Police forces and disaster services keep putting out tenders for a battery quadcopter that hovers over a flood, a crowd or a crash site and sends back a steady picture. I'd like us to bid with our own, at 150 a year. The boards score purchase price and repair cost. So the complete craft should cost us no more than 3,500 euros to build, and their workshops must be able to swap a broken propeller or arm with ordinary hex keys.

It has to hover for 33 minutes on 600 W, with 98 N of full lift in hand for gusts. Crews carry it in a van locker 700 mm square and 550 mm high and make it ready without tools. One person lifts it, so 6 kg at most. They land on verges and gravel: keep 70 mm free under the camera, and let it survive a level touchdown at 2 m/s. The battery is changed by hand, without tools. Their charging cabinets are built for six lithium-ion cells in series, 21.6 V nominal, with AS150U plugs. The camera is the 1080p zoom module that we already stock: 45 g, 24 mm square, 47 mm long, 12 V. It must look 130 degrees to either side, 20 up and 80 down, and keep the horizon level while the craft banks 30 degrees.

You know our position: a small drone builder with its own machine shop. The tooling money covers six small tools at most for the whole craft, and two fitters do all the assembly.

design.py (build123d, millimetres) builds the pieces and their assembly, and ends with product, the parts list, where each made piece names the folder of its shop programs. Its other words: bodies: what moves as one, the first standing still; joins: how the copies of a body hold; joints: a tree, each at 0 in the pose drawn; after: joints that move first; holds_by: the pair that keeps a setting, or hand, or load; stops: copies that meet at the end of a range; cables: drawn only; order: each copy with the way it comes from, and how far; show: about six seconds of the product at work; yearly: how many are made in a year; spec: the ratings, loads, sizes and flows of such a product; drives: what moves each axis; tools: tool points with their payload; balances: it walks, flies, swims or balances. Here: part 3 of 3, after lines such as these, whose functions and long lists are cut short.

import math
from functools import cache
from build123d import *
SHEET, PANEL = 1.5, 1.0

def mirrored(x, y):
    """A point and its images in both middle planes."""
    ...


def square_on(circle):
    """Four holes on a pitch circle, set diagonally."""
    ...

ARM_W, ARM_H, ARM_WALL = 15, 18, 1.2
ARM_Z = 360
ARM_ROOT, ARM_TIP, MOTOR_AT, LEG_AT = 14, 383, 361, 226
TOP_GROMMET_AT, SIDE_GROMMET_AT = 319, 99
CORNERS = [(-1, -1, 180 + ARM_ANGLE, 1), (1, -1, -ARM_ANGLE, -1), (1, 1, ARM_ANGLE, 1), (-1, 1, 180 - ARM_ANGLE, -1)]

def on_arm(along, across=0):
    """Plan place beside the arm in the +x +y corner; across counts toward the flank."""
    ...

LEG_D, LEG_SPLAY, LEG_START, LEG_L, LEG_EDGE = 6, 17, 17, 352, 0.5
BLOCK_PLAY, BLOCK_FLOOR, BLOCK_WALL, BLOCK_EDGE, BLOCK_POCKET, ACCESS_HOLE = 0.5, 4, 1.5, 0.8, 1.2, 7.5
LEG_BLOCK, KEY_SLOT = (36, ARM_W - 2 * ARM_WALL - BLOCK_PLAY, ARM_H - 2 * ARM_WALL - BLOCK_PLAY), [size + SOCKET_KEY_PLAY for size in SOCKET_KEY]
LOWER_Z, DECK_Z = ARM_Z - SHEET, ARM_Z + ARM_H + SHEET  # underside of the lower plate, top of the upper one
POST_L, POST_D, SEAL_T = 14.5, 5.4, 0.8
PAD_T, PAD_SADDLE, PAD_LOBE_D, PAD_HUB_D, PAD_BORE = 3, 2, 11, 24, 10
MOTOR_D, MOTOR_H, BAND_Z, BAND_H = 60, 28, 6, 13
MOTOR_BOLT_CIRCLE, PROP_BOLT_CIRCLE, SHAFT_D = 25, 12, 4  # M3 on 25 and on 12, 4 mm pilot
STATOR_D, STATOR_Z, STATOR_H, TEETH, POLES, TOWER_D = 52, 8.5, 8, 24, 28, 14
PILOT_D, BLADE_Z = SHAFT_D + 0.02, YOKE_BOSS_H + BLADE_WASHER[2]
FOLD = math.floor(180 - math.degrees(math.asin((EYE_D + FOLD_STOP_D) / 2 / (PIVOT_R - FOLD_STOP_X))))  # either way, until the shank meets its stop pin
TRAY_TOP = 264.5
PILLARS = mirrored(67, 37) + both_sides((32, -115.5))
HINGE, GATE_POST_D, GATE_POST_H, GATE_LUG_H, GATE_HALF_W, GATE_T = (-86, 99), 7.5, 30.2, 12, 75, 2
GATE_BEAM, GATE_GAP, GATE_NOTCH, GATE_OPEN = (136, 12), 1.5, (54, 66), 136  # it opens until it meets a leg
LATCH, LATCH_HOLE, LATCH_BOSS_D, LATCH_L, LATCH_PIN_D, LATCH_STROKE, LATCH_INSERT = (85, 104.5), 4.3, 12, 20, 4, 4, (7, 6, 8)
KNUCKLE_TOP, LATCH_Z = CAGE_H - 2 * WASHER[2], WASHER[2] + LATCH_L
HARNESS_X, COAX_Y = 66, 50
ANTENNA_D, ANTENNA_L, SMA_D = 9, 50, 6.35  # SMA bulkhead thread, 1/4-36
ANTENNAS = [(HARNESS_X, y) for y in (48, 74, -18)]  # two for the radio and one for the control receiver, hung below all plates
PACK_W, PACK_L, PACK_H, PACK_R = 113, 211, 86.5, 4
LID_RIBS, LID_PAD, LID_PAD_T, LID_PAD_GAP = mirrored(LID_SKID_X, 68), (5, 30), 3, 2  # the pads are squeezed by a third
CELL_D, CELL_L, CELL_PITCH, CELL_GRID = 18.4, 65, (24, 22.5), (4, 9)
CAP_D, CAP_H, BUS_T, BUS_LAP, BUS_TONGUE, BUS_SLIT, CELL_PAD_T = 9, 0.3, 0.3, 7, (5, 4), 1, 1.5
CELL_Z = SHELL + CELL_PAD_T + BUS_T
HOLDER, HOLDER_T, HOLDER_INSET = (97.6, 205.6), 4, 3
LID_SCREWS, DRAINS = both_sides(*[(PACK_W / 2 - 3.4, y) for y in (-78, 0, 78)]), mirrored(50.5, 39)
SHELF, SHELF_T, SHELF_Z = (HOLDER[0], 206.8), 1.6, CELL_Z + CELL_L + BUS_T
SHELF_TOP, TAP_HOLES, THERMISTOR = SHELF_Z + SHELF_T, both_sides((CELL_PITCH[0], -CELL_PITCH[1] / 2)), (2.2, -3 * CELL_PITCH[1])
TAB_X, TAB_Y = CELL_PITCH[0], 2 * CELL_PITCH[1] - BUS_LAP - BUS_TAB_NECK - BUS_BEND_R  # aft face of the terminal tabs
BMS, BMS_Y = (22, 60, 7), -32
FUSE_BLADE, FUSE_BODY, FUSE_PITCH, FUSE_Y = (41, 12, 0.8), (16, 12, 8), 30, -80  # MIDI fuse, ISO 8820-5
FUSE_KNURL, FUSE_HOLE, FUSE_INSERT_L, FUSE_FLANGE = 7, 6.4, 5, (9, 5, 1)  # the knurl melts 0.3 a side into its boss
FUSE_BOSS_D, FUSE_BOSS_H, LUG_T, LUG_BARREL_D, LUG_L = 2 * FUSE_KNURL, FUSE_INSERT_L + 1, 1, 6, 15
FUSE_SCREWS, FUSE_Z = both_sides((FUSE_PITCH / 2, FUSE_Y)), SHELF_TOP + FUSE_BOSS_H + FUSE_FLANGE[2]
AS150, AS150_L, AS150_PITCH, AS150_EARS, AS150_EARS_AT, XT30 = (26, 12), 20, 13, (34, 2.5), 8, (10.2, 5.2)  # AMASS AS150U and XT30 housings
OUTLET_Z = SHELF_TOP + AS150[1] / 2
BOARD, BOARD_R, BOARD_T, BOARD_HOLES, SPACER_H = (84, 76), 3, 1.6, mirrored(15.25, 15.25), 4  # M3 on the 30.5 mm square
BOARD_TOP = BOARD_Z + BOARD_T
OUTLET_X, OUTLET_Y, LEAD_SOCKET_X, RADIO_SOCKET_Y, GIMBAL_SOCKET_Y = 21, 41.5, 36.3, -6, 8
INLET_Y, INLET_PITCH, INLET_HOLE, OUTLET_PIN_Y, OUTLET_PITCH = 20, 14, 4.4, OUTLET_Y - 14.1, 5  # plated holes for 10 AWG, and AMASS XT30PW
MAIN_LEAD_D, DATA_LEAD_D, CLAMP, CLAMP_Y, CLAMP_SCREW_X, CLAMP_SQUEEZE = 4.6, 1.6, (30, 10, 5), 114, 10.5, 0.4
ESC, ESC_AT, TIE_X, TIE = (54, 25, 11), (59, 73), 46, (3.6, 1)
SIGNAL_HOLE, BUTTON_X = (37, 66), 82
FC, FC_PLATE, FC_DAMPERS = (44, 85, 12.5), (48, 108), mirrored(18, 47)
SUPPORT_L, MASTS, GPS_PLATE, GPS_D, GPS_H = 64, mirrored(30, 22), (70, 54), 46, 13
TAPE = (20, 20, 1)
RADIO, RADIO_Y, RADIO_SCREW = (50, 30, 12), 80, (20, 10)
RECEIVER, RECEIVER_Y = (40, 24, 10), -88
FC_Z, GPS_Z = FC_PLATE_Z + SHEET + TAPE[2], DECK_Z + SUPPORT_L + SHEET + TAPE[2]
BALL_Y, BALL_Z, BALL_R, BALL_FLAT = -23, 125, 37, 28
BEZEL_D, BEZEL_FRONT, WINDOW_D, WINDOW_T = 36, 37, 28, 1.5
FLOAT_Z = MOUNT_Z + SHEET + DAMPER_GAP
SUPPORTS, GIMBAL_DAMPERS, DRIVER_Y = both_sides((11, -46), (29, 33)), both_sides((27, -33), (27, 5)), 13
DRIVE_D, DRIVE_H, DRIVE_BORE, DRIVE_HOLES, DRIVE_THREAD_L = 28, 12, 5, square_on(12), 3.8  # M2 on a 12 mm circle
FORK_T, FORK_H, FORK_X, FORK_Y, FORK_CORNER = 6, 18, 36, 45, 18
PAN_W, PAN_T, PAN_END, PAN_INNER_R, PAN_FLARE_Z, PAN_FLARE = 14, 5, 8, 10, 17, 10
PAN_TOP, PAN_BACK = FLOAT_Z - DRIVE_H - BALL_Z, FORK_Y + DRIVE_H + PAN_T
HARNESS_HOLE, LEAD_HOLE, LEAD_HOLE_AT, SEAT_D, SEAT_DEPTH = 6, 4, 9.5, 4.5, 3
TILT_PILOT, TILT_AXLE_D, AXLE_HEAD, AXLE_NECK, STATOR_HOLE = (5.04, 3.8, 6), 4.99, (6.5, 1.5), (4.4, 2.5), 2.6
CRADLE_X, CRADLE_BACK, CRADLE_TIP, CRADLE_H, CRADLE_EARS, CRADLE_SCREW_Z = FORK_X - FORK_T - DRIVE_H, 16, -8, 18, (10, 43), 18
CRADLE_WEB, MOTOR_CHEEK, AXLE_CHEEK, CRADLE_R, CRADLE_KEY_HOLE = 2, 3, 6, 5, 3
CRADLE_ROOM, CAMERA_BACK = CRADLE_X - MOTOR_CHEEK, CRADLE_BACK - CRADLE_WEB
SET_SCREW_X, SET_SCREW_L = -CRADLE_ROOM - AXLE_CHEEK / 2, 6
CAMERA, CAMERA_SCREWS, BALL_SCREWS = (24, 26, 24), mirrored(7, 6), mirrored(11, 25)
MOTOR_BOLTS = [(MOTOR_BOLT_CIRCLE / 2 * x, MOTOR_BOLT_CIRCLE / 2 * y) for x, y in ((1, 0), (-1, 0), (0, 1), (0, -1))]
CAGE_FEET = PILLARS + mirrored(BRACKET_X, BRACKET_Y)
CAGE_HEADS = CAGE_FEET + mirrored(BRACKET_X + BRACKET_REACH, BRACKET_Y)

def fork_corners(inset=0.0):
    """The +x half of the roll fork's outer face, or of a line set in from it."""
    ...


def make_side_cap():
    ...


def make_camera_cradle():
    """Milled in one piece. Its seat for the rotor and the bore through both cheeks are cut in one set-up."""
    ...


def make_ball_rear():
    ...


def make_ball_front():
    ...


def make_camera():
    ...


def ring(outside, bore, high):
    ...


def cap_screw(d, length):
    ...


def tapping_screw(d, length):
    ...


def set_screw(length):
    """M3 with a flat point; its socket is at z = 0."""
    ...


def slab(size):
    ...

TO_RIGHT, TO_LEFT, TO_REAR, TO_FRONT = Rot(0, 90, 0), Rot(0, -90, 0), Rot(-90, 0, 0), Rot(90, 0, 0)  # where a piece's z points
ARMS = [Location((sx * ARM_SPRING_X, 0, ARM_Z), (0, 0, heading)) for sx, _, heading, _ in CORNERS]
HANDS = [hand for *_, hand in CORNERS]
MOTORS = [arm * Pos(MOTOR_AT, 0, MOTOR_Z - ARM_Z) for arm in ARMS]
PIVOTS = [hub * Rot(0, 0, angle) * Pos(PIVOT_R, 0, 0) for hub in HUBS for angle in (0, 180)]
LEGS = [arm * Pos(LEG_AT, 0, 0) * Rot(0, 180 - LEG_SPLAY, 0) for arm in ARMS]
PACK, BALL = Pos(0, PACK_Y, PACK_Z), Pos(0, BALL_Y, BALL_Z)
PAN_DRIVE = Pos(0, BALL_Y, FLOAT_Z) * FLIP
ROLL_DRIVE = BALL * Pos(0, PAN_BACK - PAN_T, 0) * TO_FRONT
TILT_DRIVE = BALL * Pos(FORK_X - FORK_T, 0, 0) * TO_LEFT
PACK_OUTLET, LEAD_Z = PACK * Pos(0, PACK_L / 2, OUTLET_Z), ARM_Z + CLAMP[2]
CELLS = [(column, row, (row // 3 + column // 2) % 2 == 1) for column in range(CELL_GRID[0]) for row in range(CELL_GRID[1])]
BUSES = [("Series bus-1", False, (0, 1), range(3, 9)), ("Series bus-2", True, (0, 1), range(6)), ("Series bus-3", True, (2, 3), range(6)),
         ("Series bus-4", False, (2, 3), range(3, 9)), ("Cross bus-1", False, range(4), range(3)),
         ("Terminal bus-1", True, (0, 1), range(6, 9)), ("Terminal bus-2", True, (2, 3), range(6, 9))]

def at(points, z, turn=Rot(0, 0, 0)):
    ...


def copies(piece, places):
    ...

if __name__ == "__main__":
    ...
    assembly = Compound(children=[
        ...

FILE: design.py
        BALL * Pos(SET_SCREW_X, -AXLE_NECK[0] / 2 - SET_SCREW_L, 0) * TO_FRONT * set_screw(SET_SCREW_L),  # Tilt screw-1
        *copies(make_side_cap(), [BALL * turn * Pos(0, 0, FORK_X) for turn in (TO_RIGHT, TO_LEFT)]),  # Side cap
        BALL * make_camera_cradle(),  # Camera cradle-1
        *copies(cap_screw(2, 6), [TILT_DRIVE * place for place in at(DRIVE_HOLES, DRIVE_H + MOTOR_CHEEK)]),  # Cradle screw
        BALL * make_camera(),  # Camera-1
        BALL * Pos(0, 0, CAMERA[2] / 2) * slab((14, 14, 2.5)),  # Gyro board-1
        *copies(cap_screw(2, 5), [BALL * Pos(x, CRADLE_BACK, z) * TO_REAR for x, z in CAMERA_SCREWS]),  # Camera screw
        BALL * make_ball_rear(),  # Ball rear-1
        BALL * make_ball_front(),  # Ball front-1
        BALL * Pos(0, WINDOW_T + 0.5 - BEZEL_FRONT, 0) * TO_FRONT * ring(WINDOW_D, 0, WINDOW_T),  # Window-1
        *copies(tapping_screw(2.2, 9.5), [BALL * Pos(0, CAMERA_BACK, side * CRADLE_SCREW_Z) * TO_FRONT for side in (1, -1)] + [BALL * Pos(x, 3, z) * TO_REAR for x, z in BALL_SCREWS]),  # Shell screw
    ])


# ---------------------------------------------------------------- product

def named(piece, *numbers):
    """Names of copies; a range stands for all its numbers."""
    return [f"{piece}-{n}" for number in numbers for n in (number if isinstance(number, range) else [number])]


def of_corner(piece, corner, each=1):
    """The copies of a piece that belong to corner 0 to 3."""
    return named(piece, range(corner * each + 1, (corner + 1) * each + 1))


def every(piece, count):
    return named(piece, range(1, count + 1))


def point(place, *local):
    return tuple((place * Pos(*local)).position)


def way(place, *local):
    return tuple(Vector(point(place, *local)) - place.position)


def tapped(d, pitch, holes, start, end):
    return [{"male": False, "d": d, "pitch": pitch, "from": [x, y, start], "to": [x, y, end]} for x, y in holes]


def cable(d, colour, *corners):
    """A lead along corners (body, point), each rounded to a little over three diameters."""
    bodies, points = [body for body, _ in corners], [Vector(p) for _, p in corners]
    ways = [(b - a).normalized() for a, b in zip(points, points[1:])]
    through = [(bodies[0], points[0], ways[0])]
    for body, here, before, after in zip(bodies[1:], points[1:], ways, ways[1:]):
        reach = 3.1 * d * math.tan(math.radians(before.get_angle(after)) / 2)
        for place, heading in ((here - before * reach, before), (here + after * reach, after)):
            if (place - through[-1][1]).dot(heading) > 0.3:
                through.append((body, place, heading))
    if (points[-1] - through[-1][1]).dot(ways[-1]) > 0.3:
        through.append((bodies[-1], points[-1], ways[-1]))
    return {"d": d, "finish": f"{colour} rubber", "through": [[body, tuple(place), tuple(heading)] for body, place, heading in through]}


def fixed(d, colour, *points, place=Pos(0, 0, 0)):
    return cable(d, colour, *[("frame", point(place, *p)) for p in points])


def rotor_leads(corner):
    """Supply, signal and three phases of one speed controller. The phases run inside the arm."""
    (sx, sy, _, hand), arm = CORNERS[corner], ARMS[corner]
    esc_x, esc_y = ESC_AT
    plug_z, top = BOARD_TOP + XT30[1] / 2, FC_Z + FC[2]
    leads = [fixed(2.6, colour, (sx * (OUTLET_X + shift), sy * (OUTLET_Y + 8), plug_z), (sx * (OUTLET_X + shift), sy * (esc_y - shift), plug_z), (sx * (esc_x - ESC[0] / 2), sy * (esc_y - shift), plug_z))
             for colour, shift in (("red", 2.5 * hand), ("black", -2.5 * hand))]
    x, y = sx * SIGNAL_HOLE[0], sy * SIGNAL_HOLE[1]
    leads.append(fixed(1.6, "white", (x, y, ARM_Z + ESC[2]), (x, y, top + 10), (sx * 15, sy * 34, top + 10), (sx * 15, sy * 34, top - 1)))
    for k in (-1, 0, 1):
        z, y = ARM_H / 2 + 1.95 * k, 1.95 * k
        beside, over = LEG_BLOCK[1] / 2 - BLOCK_WALL - 1.1, z + 3.2  # clear of the leg's screw and its key
        run = [(SIDE_GROMMET_AT + 6.3, 0, z), (SIDE_GROMMET_AT + 30, 0, z), (LEG_AT - 25, beside, over), (LEG_AT + 25, beside, over),
               (LEG_AT + 55, beside / 2 + 0.75 * y, 9 + 0.75 * y), (TOP_GROMMET_AT - 22, y, 7), (TOP_GROMMET_AT - 12.5, y, 7),
               (TOP_GROMMET_AT + 6.5, y, ARM_H + 5.5), (MOTOR_AT - 20.5, y, ARM_H + 5.5), (MOTOR_AT - 20.5, y, ARM_H + PAD_T + STATOR_Z - 1)]
        leads.append(cable(1.9, "black", ("frame", (sx * (esc_x + ESC[0] / 2), sy * on_arm(SIDE_GROMMET_AT + 6.3)[1], ARM_Z + z)), *[("frame", point(arm, *p)) for p in run]))
    return leads


def gimbal_leads():
    """Leads of the three motors and the camera; they twist inside the hollow shafts."""
    top, depth = FLOAT_Z + SHEET + SPACER_H + BOARD_T + 3 - BALL_Z, 1.7
    start, over, back = DRIVER_Y - BALL_Y - 12, PAN_TOP - depth, PAN_BACK - depth
    knee = (PAN_INNER_R + PAN_T - depth) * (2 - math.sqrt(2))
    side, corner, rear = fork_corners(depth)[1][0], fork_corners(depth)[1][1], fork_corners(depth)[2]

    def to_roll_axis(x):
        return [("frame", (x, start, top)), ("frame", (x, start, top + 9)), ("frame", (x, 0, top + 9)), ("frame", (x, 0, FLOAT_Z - BALL_Z)),
                ("pan", (x, 0, over)), ("pan", (x, back - knee, over)), ("pan", (x, back, over - knee))]

    def to_tilt_axis(x, z):
        return [("pan", (x, back, z)), ("pan", (x, PAN_BACK - PAN_T - 2, z)), ("roll", (x, rear[1], z)), ("roll", (*rear[:2], z)), ("roll", (side, corner, z))]

    routes = [[("frame", (6, start, top)), ("frame", (6, start, top + 6)), ("frame", (0, LEAD_HOLE_AT, top + 6)), ("frame", (0, LEAD_HOLE_AT, FLOAT_Z - BALL_Z))],
              to_roll_axis(1.25) + [("pan", (1.25, back, LEAD_HOLE_AT + 8)), ("pan", (0.5, back, LEAD_HOLE_AT - 0.6)), ("pan", (0.5, PAN_BACK - PAN_T - 0.6, LEAD_HOLE_AT - 0.6))],
              to_roll_axis(0) + to_tilt_axis(0, 0.65) + [("roll", (side, LEAD_HOLE_AT, 0.65)), ("roll", (FORK_X - FORK_T, LEAD_HOLE_AT, 0.65))],
              to_roll_axis(-1.25) + to_tilt_axis(-1.25, -0.65) + [("roll", (side, 0, -0.65)), ("roll", (FORK_X - FORK_T - 2, 0, -0.65)), ("tilt", (CAMERA[0] / 2, 0, -0.65))]]
    return [cable(1.2, "black", *[(body, point(BALL, *p)) for body, p in route]) for route in routes]


def avionics_leads():
    socket, loop = FC_Z + FC[2] - 1, FC_Z + FC[2] + 12
    radio, driver = DECK_Z + RADIO[2] - 1, FLOAT_Z + SHEET + SPACER_H + BOARD_T + 3
    x, under_deck = LEAD_SOCKET_X, ARM_Z + 15.5

    def to_gimbal(shift):
        return [(HARNESS_X, shift, driver + 18), (6, DRIVER_Y + 4 + shift, driver + 18), (6, DRIVER_Y + 4 + shift, driver)]

    return [fixed(2.4, "red", (-x, 0, BOARD_TOP), (-x, 0, loop), (-15, 6, loop), (-15, 6, socket)),
            fixed(2, "red", (x, RADIO_SOCKET_Y, BOARD_TOP), (x, RADIO_SOCKET_Y, DECK_Z + 6), (x + 4, 4, loop + 4), (x + 2, 40, loop + 4), (8, RADIO_Y, loop + 3), (8, RADIO_Y, radio)),
            fixed(2, "red", (x, GIMBAL_SOCKET_Y, BOARD_TOP), (x, GIMBAL_SOCKET_Y, under_deck), (HARNESS_X - 12, 0, under_deck), (HARNESS_X, 0, under_deck), *to_gimbal(0)),
            fixed(2.4, "black", (0, RADIO_Y, radio), (0, RADIO_Y, loop + 8), (x + 4, 44, loop + 10), (HARNESS_X - 10, 2.5, loop - 2), (HARNESS_X, 2.5, DECK_Z + 10), *to_gimbal(2.5)),
            fixed(1.8, "black", (-8, RADIO_Y, radio), (-8, RADIO_Y, loop - 2), (-5, 34, loop - 2), (-5, 34, socket)),
            fixed(1.6, "black", (0, RECEIVER_Y, DECK_Z + TAPE[2] + RECEIVER[2] - 1), (0, RECEIVER_Y, loop), (-5, -34, loop), (-5, -34, socket)),
            fixed(2, "black", (0, 3 - GPS_D / 2 - 3, GPS_Z + 4), (5, -34, GPS_Z + 4), (5, -34, socket)),
            fixed(1.8, "white", (BUTTON_X, 0, LOWER_Z + 19), (BUTTON_X, 0, loop - 8), (50, -6, loop), (15, -6, loop), (15, -6, socket))]


def antenna_leads():
    """Coaxial leads from the radio and the control receiver, down through both centre plates."""
    level, end = DECK_Z + 6, TRAY_TOP - SHEET + 10
    starts = [[(RADIO[0] / 2, RADIO_Y + y), (HARNESS_X - 14 + y / 2, RADIO_Y + y), (HARNESS_X, COAX_Y + y / 3)] for y in (-6, 6)]
    starts.append([(RECEIVER[0] / 2, RECEIVER_Y), (HARNESS_X - 8, RECEIVER_Y), (HARNESS_X, -60), (HARNESS_X, -2.5)])
    return [fixed(1.4, "black", *[(x, y, level) for x, y in start], (*start[-1], end + 55), (*antenna, end + 15), (*antenna, end)) for start, antenna in zip(starts, ANTENNAS)]

def supply_leads():
    """The craft's silicone pair and the battery's data lead: from the plug, in a slack loop, through the canopy's tail and the clamp."""
    _, plug_y, plug_z = point(PACK_OUTLET, 0, AS150_L, 0)
    turn, low, high, socket = plug_y + 52, LEAD_Z - 31, BOARD_TOP + 8, FC_Z + FC[2] - 1

    def loop(at_plug, x):
        return [(at_plug, plug_y, plug_z), (at_plug, plug_y + 12, plug_z), (x, turn - 21, low), (x, turn, low), (x, turn, LEAD_Z)]

    leads = []
    for colour, side in (("red", 1), ("black", -1)):
        x, pad = side * (MAIN_LEAD_D + DATA_LEAD_D) / 2, side * INLET_PITCH / 2
        leads.append(fixed(MAIN_LEAD_D, colour, *loop(side * AS150_PITCH / 2, x), (x, 85, LEAD_Z), (x, 55, high), (pad, INLET_Y + 8, high), (pad, INLET_Y, BOARD_TOP)))
    return leads + [fixed(DATA_LEAD_D, "white", *loop(0, 0), (0, CLAMP_Y - 11, LEAD_Z), (0, CLAMP_Y - 11, socket + 8), (16, 88, socket + 8), (16, 60, socket + 8), (5, 34, socket + 8), (5, 34, socket))]


def battery_leads():
    """Plus runs forward to the fuse and back against the current in the cells, which cancels most of their field at the compass. Then the thin wires of the protection board."""
    laid, lug_z, lug_y = SHELF_TOP + MAIN_LEAD_D / 2, FUSE_Z + FUSE_BLADE[2] + LUG_BARREL_D / 2, FUSE_Y + LUG_L
    x, pin, outlet, tab_front = FUSE_PITCH / 2, AS150_PITCH / 2, PACK_L / 2 - AS150_L, TAB_Y - BUS_T

    def from_lug(x):
        return [(x, lug_y, lug_z), (x, lug_y + 5, lug_z), (x, lug_y + 25, laid), (x, 8, laid)]

    def wire(d, colour, *points):
        return fixed(d, colour, *points, place=PACK)

    leads = [wire(MAIN_LEAD_D, "red", *from_lug(x), (TAB_X - 3, 26, laid + 2), (TAB_X - 3, tab_front, laid + 2)),
             wire(MAIN_LEAD_D, "red", *from_lug(-x), (pin, 50, laid), (pin, 74, OUTLET_Z), (pin, outlet, OUTLET_Z)),
             wire(MAIN_LEAD_D, "black", (3 - TAB_X, TAB_Y, OUTLET_Z), (3 - TAB_X, 48, OUTLET_Z), (-pin, 72, OUTLET_Z), (-pin, outlet, OUTLET_Z))]
    z, flank, gap, low = SHELF_TOP + BMS[2] - 1.2, BMS[0] / 2, HOLDER[0] / 2 + 2.6, CELL_Z - BUS_T / 2
    front, rear, bus_edge = BMS_Y - BMS[1] / 2, BMS_Y + BMS[1] / 2, 1.5 * CELL_PITCH[0] + BUS_LAP
    for side, (tap_x, tap_y) in zip((1, -1), TAP_HOLES):
        leads.append(wire(1.2, "white", (side * flank, tap_y, z), (tap_x, tap_y, z), (tap_x, tap_y, SHELF_Z)))
        leads.append(wire(1.2, "white", (side * flank, rear - 4, z), (side * (TAB_X + 5), rear - 4, z), (side * (TAB_X + 5), tab_front, z)))
    for side, y, end in ((1, -28, -11), (-1, -28, -11), (1, -32, -56)):
        leads.append(wire(1.2, "white", (side * flank, y, z), (side * gap, y, z), (side * gap, y, 60), (side * gap, end, 14), (side * gap, end, low + 0.6), (side * bus_edge, end, low + 0.6)))
    leads.append(wire(1.2, "blue", (THERMISTOR[0], front, z), (*THERMISTOR, z), (*THERMISTOR, SHELF_Z - 2.5)))
    return leads + [wire(DATA_LEAD_D, "white", (0, rear, z), (0, rear + 10, z), (0, rear + 24, z + 4), (0, 60, z + 4), (0, 74, OUTLET_Z), (0, outlet, OUTLET_Z))]


def made(folder, material, finish):
    return {"folder": folder, "material": material, "finish": finish}


def bought(name, finish=None, grams=None, **more):
    return {"bought": name, **({"finish": finish} if finish else {}), **({"grams": grams} if grams else {}), **more}


def put(names, source=None, travel=30, **more):
    return {"put": [names] if isinstance(names, str) else names, **({"from": source, "travel": travel} if source else {}), **more}


ALLOY, HARD_ALLOY, BLACK, NYLON_BLACK, BOLT = "aluminium 6061-T6", "aluminium 7075-T6", "#141414 anodised", "#161616 plastic", "black zinc steel"
MOTOR = "brushless outrunner motor 5208, 480 rpm/V, 0.06 ohm at most, 22 V 550 W"
GIMBAL_MOTOR = "hollow-shaft gimbal motor 2205, 28 x 12, with bearings and magnetic encoder, 22 V 6 W"
PLUNGER = "indexing plunger M6 x 20 with knob and spring, 4 mm pin, 4 mm stroke, 4 to 12 N"
ABOVE, BELOW, RIGHT, LEFT, REAR, FRONT = [0, 0, 1], [0, 0, -1], [1, 0, 0], [-1, 0, 0], [0, 1, 0], [0, -1, 0]
ROTORS = ["front right", "front left", "rear left", "rear right"]
BLADES = named("Blade CCW", 1, 2) + named("Blade CW", 1, 2) + named("Blade CCW", 3, 4) + named("Blade CW", 3, 4)
BUS_WELDS = [[bus, f"Cell-{n}", "weld"] for bus, _, columns, rows in BUSES for n, (column, row, _) in enumerate(CELLS, 1) if column in columns and row in rows]


def motor_parts(k, turning):
    names = (("Motor shaft", 1), ("Motor bell", 1), ("Motor magnet ring", 1), ("Motor inner ring", 2)) if turning else (("Motor base", 1), ("Motor stator", 1), ("Motor winding", 1), ("Motor outer ring", 2))
    return [copy for piece, each in names for copy in of_corner(piece, k, each)]


def hub_parts(k):
    names = (("Hub yoke", 1), ("Hub screw", 4), ("Fold stop", 2), ("Pivot bush", 2), ("Blade washer", 4), ("Friction spring", 2), ("Hub link", 1), ("Pivot screw", 2))
    return [copy for piece, each in names for copy in of_corner(piece, k, each)]


def arm_steps(k):
    """One arm with its motor and leg is built on the bench, set on its two spigots and screwed down before it is let go."""
    arm, n, down_leg = ARMS[k], k + 1, way(LEGS[k], 0, 0, 1)
    return [{"group": f"arm {n}", "steps": [
        put(f"Arm-{n}"), put(f"Leg block-{n}", way(arm, 1, 0, 0), 190), put(of_corner("Crush sleeve", k, 2), ABOVE),
        put(f"Grommet-{2 * n - 1}", ABOVE, 10), put(f"Grommet-{2 * n}", way(arm, 0, HANDS[k], 0), 10), put(f"Blind grommet-{n}", way(arm, 0, -HANDS[k], 0), 10),
        put(f"Leg socket-{n}", BELOW), put(f"Leg screw-{n}", ABOVE), put(f"Access plug-{n}", ABOVE, 10), put(f"Leg-{n}", down_leg, 60), put(f"Foot-{n}", down_leg, 20),
        put(f"Motor pad-{n}", ABOVE), put(motor_parts(k, False) + motor_parts(k, True), ABOVE), put(of_corner("Motor screw", k, 2) + of_corner("Pad screw", k, 2), BELOW)]},
        put(f"@arm {n}", ABOVE, 40), put(of_corner("Arm washer", k, 2), BELOW), put(of_corner("Arm bolt", k, 2), BELOW)]


def propeller_steps(k):
    """Built on the bench from two blades within 0.02 g of each other, balanced on a mandrel to 2 g mm, and fitted whole."""
    washers = of_corner("Blade washer", k, 4)
    return [{"group": f"propeller {k + 1}", "steps": [
        put(f"Hub yoke-{k + 1}"), put(of_corner("Fold stop", k, 2), ABOVE), put(of_corner("Hub screw", k, 4), ABOVE), put(of_corner("Pivot bush", k, 2), ABOVE),
        put(washers[0::2], ABOVE), put(BLADES[2 * k:2 * k + 2], ABOVE), put(washers[1::2], ABOVE), put(of_corner("Friction spring", k, 2), ABOVE),
        put(f"Hub link-{k + 1}", ABOVE), put(of_corner("Pivot screw", k, 2), ABOVE)]},
        put(f"@propeller {k + 1}", ABOVE)]


def spin(turns):
    return {f"rotor {name}": 360 * turns * hand for name, hand in zip(ROTORS, HANDS)}


product = {
    "name": "Surveillance quadcopter with ball camera",
    "yearly": 150,
    "pieces": {
        "Lower plate": made("lower_plate", HARD_ALLOY, BLACK),
        "Top plate": made("top_plate", ALLOY, BLACK),
        "Canopy": made("canopy", "ABS", "#8c8c8e paint"),
        "Canopy gasket": made("canopy_gasket", "foam", "black foam"),
        "Arm": made("arm", ALLOY, BLACK),
        "Crush sleeve": made("crush_sleeve", ALLOY, "aluminium"),
        "Leg socket": made("leg_socket", HARD_ALLOY, "#4f6630 paint"),
        "Leg block": made("leg_block", ALLOY, "aluminium"),
        "Motor pad": made("motor_pad", ALLOY, BLACK),
        "Hub yoke": made("hub_yoke", ALLOY, "#2a2a2a anodised"),
        "Hub link": made("hub_link", ALLOY, BLACK),
        "Pivot bush": made("pivot_bush", "stainless steel 303", "stainless steel"),
        "Blade CCW": made("blade_ccw", "PA6-GF30", "#a4a4a4 plastic"),
        "Blade CW": made("blade_cw", "PA6-GF30", "#a4a4a4 plastic"),
        "Cage bracket": made("cage_bracket", ALLOY, BLACK),
        "Cage pillar": made("cage_pillar", ALLOY, BLACK),
        "Side panel": made("side_panel", ALLOY, "#5c5c5c anodised"),
        "Front panel": made("front_panel", ALLOY, "#464646 anodised"),
        "Tray": made("tray", HARD_ALLOY, "aluminium"),
        "Gate": made("gate", "PA12", "#505050 plastic"),
        "Lead clamp": made("lead_clamp", "PA12", NYLON_BLACK),
        "Press pad": made("press_pad", "foam", "black foam"),
        "Battery case": made("battery_case", "ABS V0", "#5e5f54 plastic"),
        "Battery lid": made("battery_lid", "PA12", "#5e5f54 plastic"),
        "Lid pad": made("lid_pad", "foam", "black foam"),
        "Pack shelf": made("pack_shelf", "ABS V0", NYLON_BLACK),
        "Cell holder": made("cell_holder", "ABS V0", NYLON_BLACK),
        "Cell pad": made("cell_pad", "foam", "black foam"),
        "Series bus": made("series_bus", "copper", "nickel"),
        "Cross bus": made("cross_bus", "copper", "nickel"),
        "Terminal bus": made("terminal_bus", "copper", "nickel"),
        "Power board": made("power_board", "FR4", "#15181a plastic"),
        "Controller plate": made("controller_plate", ALLOY, BLACK),
        "Antenna plate": made("antenna_plate", ALLOY, "aluminium"),
        "Support": made("support", ALLOY, "aluminium"),
        "Mount plate": made("mount_plate", ALLOY, "aluminium"),
        "Damping plate": made("damping_plate", ALLOY, "aluminium"),
        "Pan arm": made("pan_arm", ALLOY, BLACK),
        "Roll fork": made("roll_fork", ALLOY, BLACK),
        "Roll cover": made("roll_cover", "PA12", NYLON_BLACK),
        "Side cap": made("side_cap", "PA12", NYLON_BLACK),
        "Tilt bush": made("tilt_bush", "acetal (POM)", NYLON_BLACK),
        "Tilt axle": made("tilt_axle", "stainless steel 303", "stainless steel"),
        "Camera cradle": made("camera_cradle", ALLOY, "aluminium"),
        "Ball rear": made("ball_rear", "PA12", "#141414 paint"),
        "Ball front": made("ball_front", "PA12", "#141414 paint"),
        "Leg": bought(f"pultruded carbon fibre rod {LEG_D} mm, cut to {LEG_L}", "#6e6e6e plastic", 15.4, material="carbon fibre"),
        "Motor base": bought(MOTOR, BLACK, 16, material="aluminium", threads=tapped(3, 0.5, MOTOR_BOLTS, 0, 5)),
        "Motor stator": bought(MOTOR, "steel", 40, material="steel"),
        "Motor winding": bought(MOTOR, "copper", 30, material="copper"),
        "Motor outer ring": bought(MOTOR, "steel", 0.7, material="steel"),
        "Motor inner ring": bought(MOTOR, "steel", 0.3, material="steel"),
        "Motor shaft": bought(MOTOR, "steel", 3, material="steel"),
        "Motor bell": bought(MOTOR, "aluminium", 14, material="aluminium", threads=tapped(3, 0.5, square_on(PROP_BOLT_CIRCLE), MOTOR_H, MOTOR_H - 6.5)),
        "Motor magnet ring": bought(MOTOR, "#141414 paint", 43, material="steel"),
        "Gimbal stator": bought(GIMBAL_MOTOR, BLACK, 14, material="aluminium", threads=tapped(2, 0.4, DRIVE_HOLES, 0, DRIVE_THREAD_L)),
        "Gimbal rotor": bought(GIMBAL_MOTOR, BLACK, 12, material="aluminium", threads=tapped(2, 0.4, DRIVE_HOLES, DRIVE_H, DRIVE_H - DRIVE_THREAD_L)),
        "Tilt outer ring": bought("BEARING 685"),
        "Tilt inner ring": bought("BEARING 685"),
        "Camera": bought("zoom camera module 1080p, 12 V 3 W", NYLON_BLACK, 45, material="aluminium",
                         threads=[{"male": False, "d": 2, "pitch": 0.4, "from": [x, CAMERA_BACK, z], "to": [x, CAMERA_BACK - DRIVE_THREAD_L, z]} for x, z in CAMERA_SCREWS]),
        "Gyro board": bought("inertial sensor board 14 x 14, 3.3 V, stacked on the camera's connector", "green plastic", 1, material="FR4"),
        "Window": bought("coated glass window 28 x 1.5", "clear", 2.3, material="glass"),
        "Gimbal driver": bought("potted three-axis brushless gimbal driver board, 16 to 26 V 3 x 1 A, with 12 V for the camera and video pass-through", NYLON_BLACK, 13, material="FR4"),
        "Speed controller": bought("brushless speed controller 6S 40 A with current limit, soft start and three bullet sockets", NYLON_BLACK, 26),
        "Flight controller": bought("flight controller with gyroscope, accelerometer and barometer, 5 V 2.5 W", "#26282c plastic", 45),
        "Satellite receiver": bought("GNSS receiver with compass, 5 V 1 W", NYLON_BLACK, 30),
        "Radio": bought("telemetry and video radio with two antenna sockets, 12 V 8 W", "#30343a paint", 42, material="aluminium", threads=tapped(3, 0.5, mirrored(*RADIO_SCREW), 0, 6.5)),
        "Control receiver": bought("radio control receiver 2.4 GHz with antenna socket, 5 V 0.5 W", NYLON_BLACK, 10),
        "Antenna": bought("stub antenna 9 x 50 with SMA bulkhead thread and coaxial lead", "black rubber", 8, material="ABS", threads=[{"male": True, "d": SMA_D, "pitch": 0.7, "from": [0, 0, 0], "to": [0, 0, 6]}]),
        "Antenna nut": bought("SMA panel nut 1/4-36", "brass", 0.5, material="brass", threads=tapped(SMA_D, 0.7, [(0, 0)], 0, 2)),
        "Arming button": bought("momentary push button M7, 30 V 1 A", "red plastic", 3, threads=[{"male": True, "d": 7, "pitch": 0.75, "from": [0, 0, -SHEET], "to": [0, 0, 3.5]}]),
        "Button nut": bought("panel nut M7 x 0.75", "nickel", 0.8, material="brass", threads=tapped(7, 0.75, [(0, 0)], 0, 2)),
        "Cell": bought("flat-top lithium-ion cell 18650, 3.6 V 3 Ah 30 A", "#b07ab8 paint", 46.5, material="steel DC01"),
        "Battery protection": bought("battery protection board (BMS) 6S with balancer, thermistor and CAN port", "blue plastic", 14, material="FR4"),
        "Battery outlet": bought("AS150U anti-spark panel socket with four signal pins, 70 A continuous, 140 A peak", NYLON_BLACK, 13),
        "Battery plug": bought("AS150U anti-spark plug with four signal pins, 70 A continuous, 140 A peak", NYLON_BLACK, 13),
        "Fuse": bought("MIDI bolt-down fuse 125 A 32 V", "#b0508a plastic", 5, material="copper"),
        "Fuse insert": bought(f"flanged heat-set insert M5 x 6, knurl {FUSE_KNURL} for a {FUSE_HOLE} hole", "brass", 1.2, material="brass", threads=tapped(5, 0.8, [(0, 0)], FUSE_FLANGE[2], -FUSE_INSERT_L)),
        "Cable lug": bought("crimp ring terminal M5 for 6 mm2", "tin", 1.8, material="copper"),
        "Insulating ring": bought("self-adhesive fish-paper ring for 18650 cells", "#3f6b4a paint", 0.05, material="card"),
        "Board outlet": bought("XT30PW board socket, 20 A continuous, 40 A peak", "yellow plastic", 1.2),
        "Controller plug": bought("XT30U plug, 20 A continuous, 40 A peak", "yellow plastic", 1),
        "Damper": bought("silicone damping ball for 6 mm holes", "#d8d8d8 rubber", 0.6, material="silicone"),
        "Grommet": bought("oval grommet for an 11 x 7.4 slot in 1.2 sheet", "black rubber", 0.2, material="rubber"),
        "Blind grommet": bought("blind oval grommet for an 11 x 7.4 slot in 1.2 sheet", "black rubber", 0.2, material="rubber"),
        "Access plug": bought("nylon blanking plug for a 7.5 mm hole", NYLON_BLACK, 0.1, material="PA6"),
        "Plate grommet": bought("oval grommet for an 11 x 7.4 slot in 1.5 sheet", "black rubber", 0.2, material="rubber"),
        "Lead bush": bought("nylon collar bush for a 6 mm hole", NYLON_BLACK, 0.1, material="PA6"),
        "Axis liner": bought("nylon tube for a 6 mm hole, cut to 2", "white plastic", 0.01, material="PA6"),
        "Lead liner": bought("nylon tube for a 4 mm hole, cut to 2", "white plastic", 0.01, material="PA6"),
        "Sealing washer": bought("EPDM washer 6 x 3 x 0.8", "black rubber", 0.1, material="rubber EPDM"),
        "Foot": bought("rubber end cap for 6 mm rod", "#4a4a4a rubber", 0.8, material="rubber"),
        "Mounting tape": bought("double-sided foam tape 20 x 20 x 1", "grey foam", 0.2, material="foam"),
        "Cable tie": bought("cable tie 3.6 x 150", NYLON_BLACK, 0.5, material="PA6", flexible=True),
        "Board spacer": bought("nylon spacer 6 x 3.2 x 4", "white plastic", 0.1, material="PA6"),
        "Canopy post": bought("self-clinching standoff M3x16 for a 5.4 hole, threaded through", "aluminium", 0.7, material="aluminium", threads=tapped(3, 0.5, [(0, 0)], 0, POST_L + SHEET)),
        "Roll stop": bought("spring pin ISO 8752 2.5 x 20", BOLT, 0.5, material="spring steel"),
        "Fold stop": bought("spring pin ISO 8752 2.5 x 12", BOLT, 0.3, material="spring steel"),
        "Pan stop": bought("aluminium spacer 6 x 3.2 x 5", "aluminium", 0.3, material="aluminium"),
        "Leg screw": bought("ISO4762 M4x12", BOLT),
        "Hinge screw": bought("shoulder screw 4 x 30 with M3 thread", "stainless steel", 4.1, material="stainless steel", threads=[{"male": True, "d": 3, "pitch": 0.5, "from": [0, 0, 0], "to": [0, 0, -7]}]),
        "Top hinge screw": bought("shoulder screw 4 x 10 with M3 thread", "stainless steel", 2.2, material="stainless steel", threads=[{"male": True, "d": 3, "pitch": 0.5, "from": [0, 0, 0], "to": [0, 0, -7]}]),
        "Hinge washer": bought("ISO7089 M3", "stainless steel"),
        "Hinge nut": bought("ISO10511 M3"),
        "Latch body": bought(PLUNGER, "stainless steel", 4.4, material="stainless steel", threads=[{"male": True, "d": 6, "pitch": 1, "from": [0, 0, 0], "to": [0, 0, -LATCH_L]}]),
        "Latch pin": bought(PLUNGER, NYLON_BLACK, 3, material="stainless steel"),
        "Gate insert": bought("INSERT M6x8"),
        "Blade washer": bought("PTFE shim washer 13 x 6.2 x 0.5", "white plastic", 0.1, material="PTFE"),
        "Friction spring": bought("crest-to-crest wave spring for a 10 bore and a 6 shaft, free height 2.8, 30 N at 1.65", "stainless steel", 0.1, material="stainless spring steel 301", flexible=True),
        "Arm washer": bought("thick washer DIN 7349 M3", "stainless steel", 0.4, material="stainless steel"),
        "Deck washer": bought("thick washer DIN 7349 M3", "stainless steel", 0.4, material="stainless steel"),
        "Clamp nut": bought("ISO10511 M3"),
        "Board nut": bought("ISO10511 M3"),
        "Arm bolt": bought("ISO4762 M3x8", BOLT),
        "Deck screw": bought("ISO7380 M3x8", "stainless steel"),
        "Pivot screw": bought("ISO4762 M3x20", BOLT),
        "Canopy screw": bought("ISO7380 M3x6", "stainless steel"),
        "Radio screw": bought("ISO7380 M3x6", "stainless steel"),
        "Motor screw": bought("ISO7380 M3x8", "stainless steel"),
        "Cage screw": bought("ISO7380 M3x6", "stainless steel"),
        "Tray screw": bought("ISO7380 M3x6", "stainless steel"),
        "Support screw": bought("ISO7380 M3x6", "stainless steel"),
        "Pad screw": bought("ISO7380 M3x10", BOLT),
        "Hub screw": bought("ISO7380 M3x10", "stainless steel"),
        "Board screw": bought("ISO7380 M3x12", "stainless steel"),
        "Stop screw": bought("ISO7380 M3x12", "stainless steel"),
        "Stop nut": bought("ISO10511 M3"),
        "Tilt screw": bought("ISO4026 M3x6", BOLT),
        "Drive screw": bought("ISO4762 M2x4", BOLT),
        "Camera screw": bought("ISO4762 M2x5", BOLT),
        "Cradle screw": bought("ISO4762 M2x6", BOLT),
        "Fork screw": bought("ISO4762 M2x6", BOLT),
        "Pan screw": bought("ISO4762 M2x8", BOLT),
        "Shell screw": bought("TAPPING 2.2x9.5", BOLT),
        "Clamp screw": bought("ISO7380 M3x16", "stainless steel"),
        "Lug screw": bought("ISO7380 M5x8", "stainless steel"),
        "Lid screw": bought("TAPPING 2.9x9.5", "stainless steel"),
    },
    "bodies": {
        "frame": ["Lower plate-1"],
        **{f"rotor {name}": motor_parts(k, True) + hub_parts(k) for k, name in enumerate(ROTORS)},
        **{f"blade {n}": [blade] for n, blade in enumerate(BLADES, 1)},
        "pan": ["Gimbal rotor-1", "Pan arm-1", "Gimbal stator-2", "Roll cover-1", "Axis liner-1", "Lead liner-2", *every("Pan screw", 8)],
        "roll": ["Gimbal rotor-2", "Roll fork-1", "Gimbal stator-3", "Tilt outer ring-1", "Axis liner-2", "Lead liner-3", *every("Fork screw", 8), *every("Side cap", 2), *every("Roll stop", 2)],
        "tilt": ["Gimbal rotor-3", "Camera cradle-1", "Camera-1", "Gyro board-1", "Ball rear-1", "Ball front-1", "Window-1", "Tilt inner ring-1", "Tilt bush-1",
                 "Tilt axle-1", "Tilt screw-1", *every("Cradle screw", 4), *every("Camera screw", 4), *every("Shell screw", 6)],
        "gate": ["Gate-1", "Gate insert-1", "Latch body-1", *every("Press pad", 2)],
        "latch": ["Latch pin-1"],
    },
    "joins": [
        *[join for n in range(1, 5) for join in (
            [f"Leg-{n}", f"Leg socket-{n}", "glue"], [f"Foot-{n}", f"Leg-{n}", "press"], [f"Leg block-{n}", f"Arm-{n}", "glue"], [f"Access plug-{n}", f"Arm-{n}", "snap"],
            [f"Grommet-{2 * n - 1}", f"Arm-{n}", "snap"], [f"Grommet-{2 * n}", f"Arm-{n}", "snap"], [f"Blind grommet-{n}", f"Arm-{n}", "snap"],
            [f"Crush sleeve-{2 * n - 1}", f"Arm-{n}", "glue"], [f"Crush sleeve-{2 * n}", f"Arm-{n}", "glue"], [f"Lid pad-{n}", "Battery lid-1", "glue"],
            [f"Fold stop-{2 * n - 1}", f"Hub yoke-{n}", "press"], [f"Fold stop-{2 * n}", f"Hub yoke-{n}", "press"],
            [f"Cable tie-{n}", f"Speed controller-{n}", "tie"], [f"Cable tie-{n}", "Lower plate-1", "tie"],
            [f"Board outlet-{n}", "Power board-1", "solder"], [f"Controller plug-{n}", f"Board outlet-{n}", "press"],
            [f"Damper-{n}", "Top plate-1", "snap"], [f"Damper-{n}", "Controller plate-1", "snap"], [f"Damper-{n + 4}", "Mount plate-1", "snap"], [f"Damper-{n + 4}", "Damping plate-1", "snap"],
            [f"Canopy post-{n}", "Top plate-1", "press"], [f"Plate grommet-{n}", "Top plate-1", "snap"])],
        ["Plate grommet-5", "Lower plate-1", "snap"], ["Plate grommet-6", "Tray-1", "snap"], ["Plate grommet-7", "Top plate-1", "snap"], ["Plate grommet-8", "Lower plate-1", "snap"],
        ["Lead bush-1", "Damping plate-1", "glue"], ["Tilt bush-1", "Camera cradle-1", "press"], ["Tilt bush-1", "Gimbal rotor-3", "press"],
        ["Battery plug-1", "Battery outlet-1", "press"], ["Gate insert-1", "Gate-1", "press"], ["Front panel-1", "Tray-1", "glue"],
        ["Canopy gasket-1", "Top plate-1", "glue"],
        *[join for n in (1, 2) for join in (
            [f"Mounting tape-{n}", "Controller plate-1", "glue"], [f"Mounting tape-{n}", "Flight controller-1", "glue"],
            [f"Press pad-{n}", "Gate-1", "glue"], [f"Fuse insert-{n}", "Pack shelf-1", "press"], [f"Side cap-{n}", "Roll fork-1", "glue"],
            [f"Roll stop-{n}", "Roll fork-1", "press"], [f"Side panel-{n}", "Tray-1", "glue"])],
        ["Roll cover-1", "Pan arm-1", "glue"], ["Axis liner-1", "Pan arm-1", "glue"], ["Axis liner-2", "Roll fork-1", "glue"],
        *[[f"Lead liner-{n}", host, "glue"] for n, host in enumerate(("Damping plate-1", "Pan arm-1", "Roll fork-1"), 1)],
        ["Mounting tape-3", "Antenna plate-1", "glue"], ["Mounting tape-3", "Satellite receiver-1", "glue"],
        ["Mounting tape-4", "Top plate-1", "glue"], ["Mounting tape-4", "Control receiver-1", "glue"],
        *[[cell, holder, "glue"] for cell in every("Cell", len(CELLS)) for holder in every("Cell holder", 2)],
        *[[f"Insulating ring-{n}", f"Cell-{n}", "glue"] for n in range(1, len(CELLS) + 1)],
        *BUS_WELDS,  # laser welds, 0.15 deep in the 0.3 steel of can and cap
        ["Cell pad-1", "Battery case-1", "glue"], ["Battery protection-1", "Pack shelf-1", "glue"], *[["Pack shelf-1", bus, "glue"] for bus, on_top, _, _ in BUSES if on_top],
        ["Tilt outer ring-1", "Roll fork-1", "press"], ["Gyro board-1", "Camera-1", "glue"], ["Window-1", "Ball front-1", "glue"],
    ],
    "joints": [
        *[{"name": f"rotor {name}", "type": "hinge", "on": "frame", "moves": f"rotor {name}", "at": point(motor, 0, 0, BAND_Z), "axis": ABOVE} for name, motor in zip(ROTORS, MOTORS)],
        *[{"name": f"fold {n}", "type": "hinge", "on": f"rotor {ROTORS[(n - 1) // 2]}", "moves": f"blade {n}", "at": point(pivot, 0, 0, BLADE_Z), "axis": [0, 0, HANDS[(n - 1) // 2]],
           "range": [-FOLD, FOLD], "holds_by": [f"Blade washer-{2 * n}", blade]} for n, (pivot, blade) in enumerate(zip(PIVOTS, BLADES), 1)],
        {"name": "pan", "type": "hinge", "on": "frame", "moves": "pan", "at": point(PAN_DRIVE, 0, 0, DRIVE_H / 2), "axis": ABOVE, "range": [-150, 150]},
        {"name": "roll", "type": "hinge", "on": "pan", "moves": "roll", "at": point(ROLL_DRIVE, 0, 0, DRIVE_H / 2), "axis": REAR, "range": [-35, 35]},
        {"name": "tilt", "type": "hinge", "on": "roll", "moves": "tilt", "at": point(BALL, 0, 0, 0), "axis": RIGHT, "range": [-30, 90]},
        {"name": "gate", "type": "hinge", "on": "frame", "moves": "gate", "at": [*HINGE, TRAY_TOP + GATE_POST_H / 2], "axis": ABOVE, "range": [0, GATE_OPEN],
         "after": {"latch": LATCH_STROKE}, "holds_by": ["Latch pin-1", "Tray-1"]},
        {"name": "latch", "type": "slide", "on": "gate", "moves": "latch", "at": [*LATCH, TRAY_TOP + LATCH_Z], "axis": ABOVE, "range": [0, LATCH_STROKE]},
    ],
    "stops": [
        *[{"joint": f"fold {n}", "at": side * FOLD, "between": [blade, f"Fold stop-{n}"]} for n, blade in enumerate(BLADES, 1) for side in (1, -1)],
        {"joint": "gate", "at": GATE_OPEN, "between": ["Gate-1", "Leg-4"]},
    ],
    "drives": [
        # 480 rpm/V is 0.02 N m an ampere: 20 A for good, 28 A at most. A rotor takes 0.24 N m in hover at 4900 rpm, and 0.49 for 25 N at 7000.
        # Each controller is set to limit at 28 A, and to start with 0.15 N m, so that the blades swing out and not back.
        *[{"joint": f"rotor {name}", "by": [f"Motor stator-{n}", f"Motor magnet ring-{n}"], "rated": 0.4, "peak": 0.55, "speed": 42000} for n, name in enumerate(ROTORS, 1)],
        *[{"joint": name, "by": [f"Gimbal stator-{n}", f"Gimbal rotor-{n}"], "rated": 0.025, "peak": 0.05, "speed": 120} for n, name in enumerate(("pan", "roll", "tilt"), 1)],
    ],
    "tools": [{"on": "Camera-1", "at": point(BALL, 0, -BEZEL_FRONT, 0), "payload_kg": 0}],
    "balances": True,
    # Rails and leads
    #   21.6 V (18 to 25.2), 28 A in hover and 115 A at most, from cells good for 180 A: copper buses, 125 A fuse, AS150U plug, 10 AWG silicone pair, shunts on the power board.
    #   The protection board is not in the discharge path and can't cut the motors in flight: by the plug's signal pins it stops the charger, and warns the flight controller.
    #   Each lift motor: XT30 and 16 AWG pair to its 40 A controller, three 16 AWG PTFE phases with bullet plugs through the arm, a signal pair from the flight controller.
    #   5 V 2 A, from the power board by a six-core lead with the volt and current readings: flight controller, which feeds the satellite and control receivers.
    #   12 V 1.5 A, from the power board: the radio alone, 0.7 A. Its two antennas and the control receiver's hang under the tray, on a coaxial lead each.
    #   Gimbal driver and camera: 1 A, and 2.2 A at most, from the battery rail by their own 4 A fuse and four 1 A pins a pole. A second lead takes commands and video to the radio.
    #   Pan, roll and tilt motors with their encoders: a thin bundle each from the gimbal driver, laid in the grooves with silicone. Camera and gyro board: one micro-coaxial bundle.
    #   Stop: the arming button and the receiver's stop channel are inputs of the flight controller, which then cuts all four outputs.
    #   The plug under the tail isolates all, without a tool: it is made last, with the gate shut, and pulled first.
    "cables": [*[lead for k in range(4) for lead in rotor_leads(k)], *battery_leads(), *supply_leads(), *avionics_leads(), *antenna_leads(), *gimbal_leads()],
    "order": [
        put("Lower plate-1"), put(["Arming button-1", *named("Plate grommet", 5, 8)], ABOVE), put("Button nut-1", BELOW),
        put(every("Board screw", 4), BELOW), put(every("Board spacer", 4), ABOVE),
        {"group": "board", "steps": [put("Power board-1"), put(every("Board outlet", 4), ABOVE)]},
        put("@board", ABOVE), put(every("Board nut", 4), ABOVE), put(every("Speed controller", 4), ABOVE), put(every("Cable tie", 4), in_place="tied"),
        put(named("Controller plug", 1, 2), FRONT, 10), put(named("Controller plug", 3, 4), REAR, 10),
        put(every("Clamp screw", 2), BELOW), put("Lead clamp-1", ABOVE), put("Lead clamp-2", ABOVE), put(every("Clamp nut", 2), ABOVE),
        put(every("Cage bracket", 4) + every("Cage pillar", len(PILLARS)), BELOW), put(every("Cage screw", len(CAGE_HEADS)), ABOVE),
        *[step for k in range(4) for step in arm_steps(k)],
        {"group": "deck", "steps": [
            put("Top plate-1"), put(every("Canopy post", 4), BELOW),
            put(["Canopy gasket-1", "Radio-1", "Mounting tape-4", *named("Plate grommet", range(1, 5), 7), *every("Damper", 4), *every("Support", 4)], ABOVE),
            put(every("Radio screw", 4) + every("Support screw", 4), BELOW), put("Control receiver-1", ABOVE), put("Controller plate-1", ABOVE, 70),
            put(named("Mounting tape", 1, 2), ABOVE), put("Flight controller-1", ABOVE, 70), put("Antenna plate-1", ABOVE),
            put(named("Support screw", range(5, 9)) + ["Mounting tape-3"], ABOVE), put("Satellite receiver-1", ABOVE)]},
        put("@deck", ABOVE, 40), put(every("Deck washer", 8), ABOVE), put(every("Deck screw", 8), ABOVE),
        {"group": "gimbal", "steps": [
            put("Damping plate-1"), put(["Gimbal stator-1", "Gimbal rotor-1"], BELOW), put([*every("Drive screw", 4), "Lead bush-1", "Lead liner-1"], ABOVE),
            put(named("Board screw", range(5, 9)), BELOW), put(named("Board spacer", range(5, 9)), ABOVE), put("Gimbal driver-1", ABOVE), put(named("Board nut", range(5, 9)), ABOVE),
            {"group": "mount", "steps": [put("Mount plate-1"), put("Pan stop-1", BELOW), put("Stop screw-1", BELOW), put("Stop nut-1", ABOVE)]},
            put(named("Damper", range(5, 9)), BELOW), put("@mount", BELOW), put(named("Support", range(5, 9)), ABOVE), put(named("Support screw", range(9, 13)), BELOW),
            put("Pan arm-1", BELOW), put(every("Pan screw", 4), BELOW), put(["Axis liner-1", "Lead liner-2"], REAR, 10),
            {"group": "fork", "steps": [
                {"group": "ball", "steps": [
                    put("Camera cradle-1"), put("Tilt bush-1", RIGHT, 10), put(["Gimbal stator-3", "Gimbal rotor-3"], RIGHT), put(every("Cradle screw", 4), LEFT, 10),
                    put("Camera-1", FRONT, 40), put(every("Camera screw", 4), REAR), put("Gyro board-1", ABOVE), put("Ball rear-1", REAR, 40), put(named("Shell screw", 1, 2), FRONT, 60)]},
                put("Roll fork-1"), put(every("Roll stop", 2), REAR), put(["Axis liner-2", "Lead liner-3"], RIGHT, 10), put(["Gimbal stator-2", "Gimbal rotor-2"], REAR), put(every("Fork screw", 4), FRONT), put(["Tilt outer ring-1", "Tilt inner ring-1"], LEFT),
                put("@ball", FRONT, 60), put("Tilt axle-1", LEFT), put("Tilt screw-1", FRONT), put(named("Fork screw", range(5, 9)), RIGHT),
                put("Ball front-1", FRONT, 40), put(named("Shell screw", range(3, 7)), REAR, 40), put("Window-1", FRONT), put("Side cap-1", RIGHT), put("Side cap-2", LEFT)]},
            put("@fork", FRONT, 80), put(named("Pan screw", range(5, 9)), REAR), put("Roll cover-1", REAR),
            put("Tray-1", ABOVE), put(named("Support screw", range(13, 17)) + ["Plate grommet-6"], ABOVE), put(every("Antenna", 3), BELOW), put(every("Antenna nut", 3), ABOVE),
            put(every("Side panel", 2), ABOVE), put("Front panel-1", ABOVE)]},
        put("@gimbal", BELOW, 40), put(every("Tray screw", len(CAGE_FEET)), BELOW),
        {"group": "battery", "steps": [
            {"group": "cells", "steps": [
                put("Cell holder-1"), put(every("Cell", len(CELLS)), ABOVE), put("Cell holder-2", ABOVE),
                *[put([f"Insulating ring-{n}" for n, (*_, plus_up) in enumerate(CELLS, 1) if plus_up == up], side) for up, side in ((True, ABOVE), (False, BELOW))],
                put([bus for bus, on_top, _, _ in BUSES if on_top], ABOVE), put([bus for bus, on_top, _, _ in BUSES if not on_top], BELOW),
                {"group": "shelf", "steps": [
                    put("Pack shelf-1"), put([*every("Fuse insert", 2), "Battery protection-1", "Battery outlet-1"], ABOVE),
                    put("Fuse-1", ABOVE), put(every("Cable lug", 2), ABOVE), put(every("Lug screw", 2), ABOVE)]},
                put("@shelf", ABOVE)]},
            {"group": "lid", "steps": [put("Battery lid-1"), put(every("Lid pad", len(LID_RIBS)), BELOW)]},
            put("Battery case-1"), put("Cell pad-1", ABOVE, 100), put("@cells", ABOVE, 100), put("@lid", ABOVE), put(every("Lid screw", len(LID_SCREWS)), ABOVE)]},
        put("@battery", REAR, 240),
        {"group": "gate", "steps": [put("Gate-1"), put("Gate insert-1", ABOVE), put(every("Press pad", 2), FRONT)]},
        put("Hinge washer-1", ABOVE, 10), put("@gate", turn={"at": [*HINGE, TRAY_TOP], "axis": ABOVE, "angle": 30}, path=[[0, 50, 0]]),
        put("Hinge washer-2", REAR, 20), put("Top hinge screw-1", path=[[0, 0, -18], [-30, 0, 0]]), put("Hinge nut-2", path=[[0, 0, 8], [0, 30, 0]]),
        put("Hinge screw-1", path=[[0, 0, 38], [-30, 0, 0]]), put("Hinge nut-1", BELOW), put(["Latch body-1", "Latch pin-1"], ABOVE),
        put("Canopy-1", ABOVE, 120), put(every("Sealing washer", 4), ABOVE), put(every("Canopy screw", 4), ABOVE),
        *[step for k in range(4) for step in propeller_steps(k)],
        put("Battery plug-1", REAR, 15),
    ],
    "show": [
        {"move": {**spin(2), "tilt": 45}, "seconds": 1.5},
        {"move": {**spin(6), "pan": 80, "roll": 20, "tilt": 85}, "seconds": 1.5, "steady": True},
        {"move": {**spin(11), "pan": -80, "roll": -20, "tilt": 20}, "seconds": 2, "steady": True},
        {"move": {**spin(14), "pan": 0, "roll": 0, "tilt": 0}, "seconds": 1.5},
    ],
    "spec": {"grams": 4500, "volts": 21.6, "watts": 600, "run_hours": 0.55,
             "loads": [{"on": base, "newtons": 24.5, "way": ABOVE} for base in every("Motor base", 4)]},  # full thrust
}
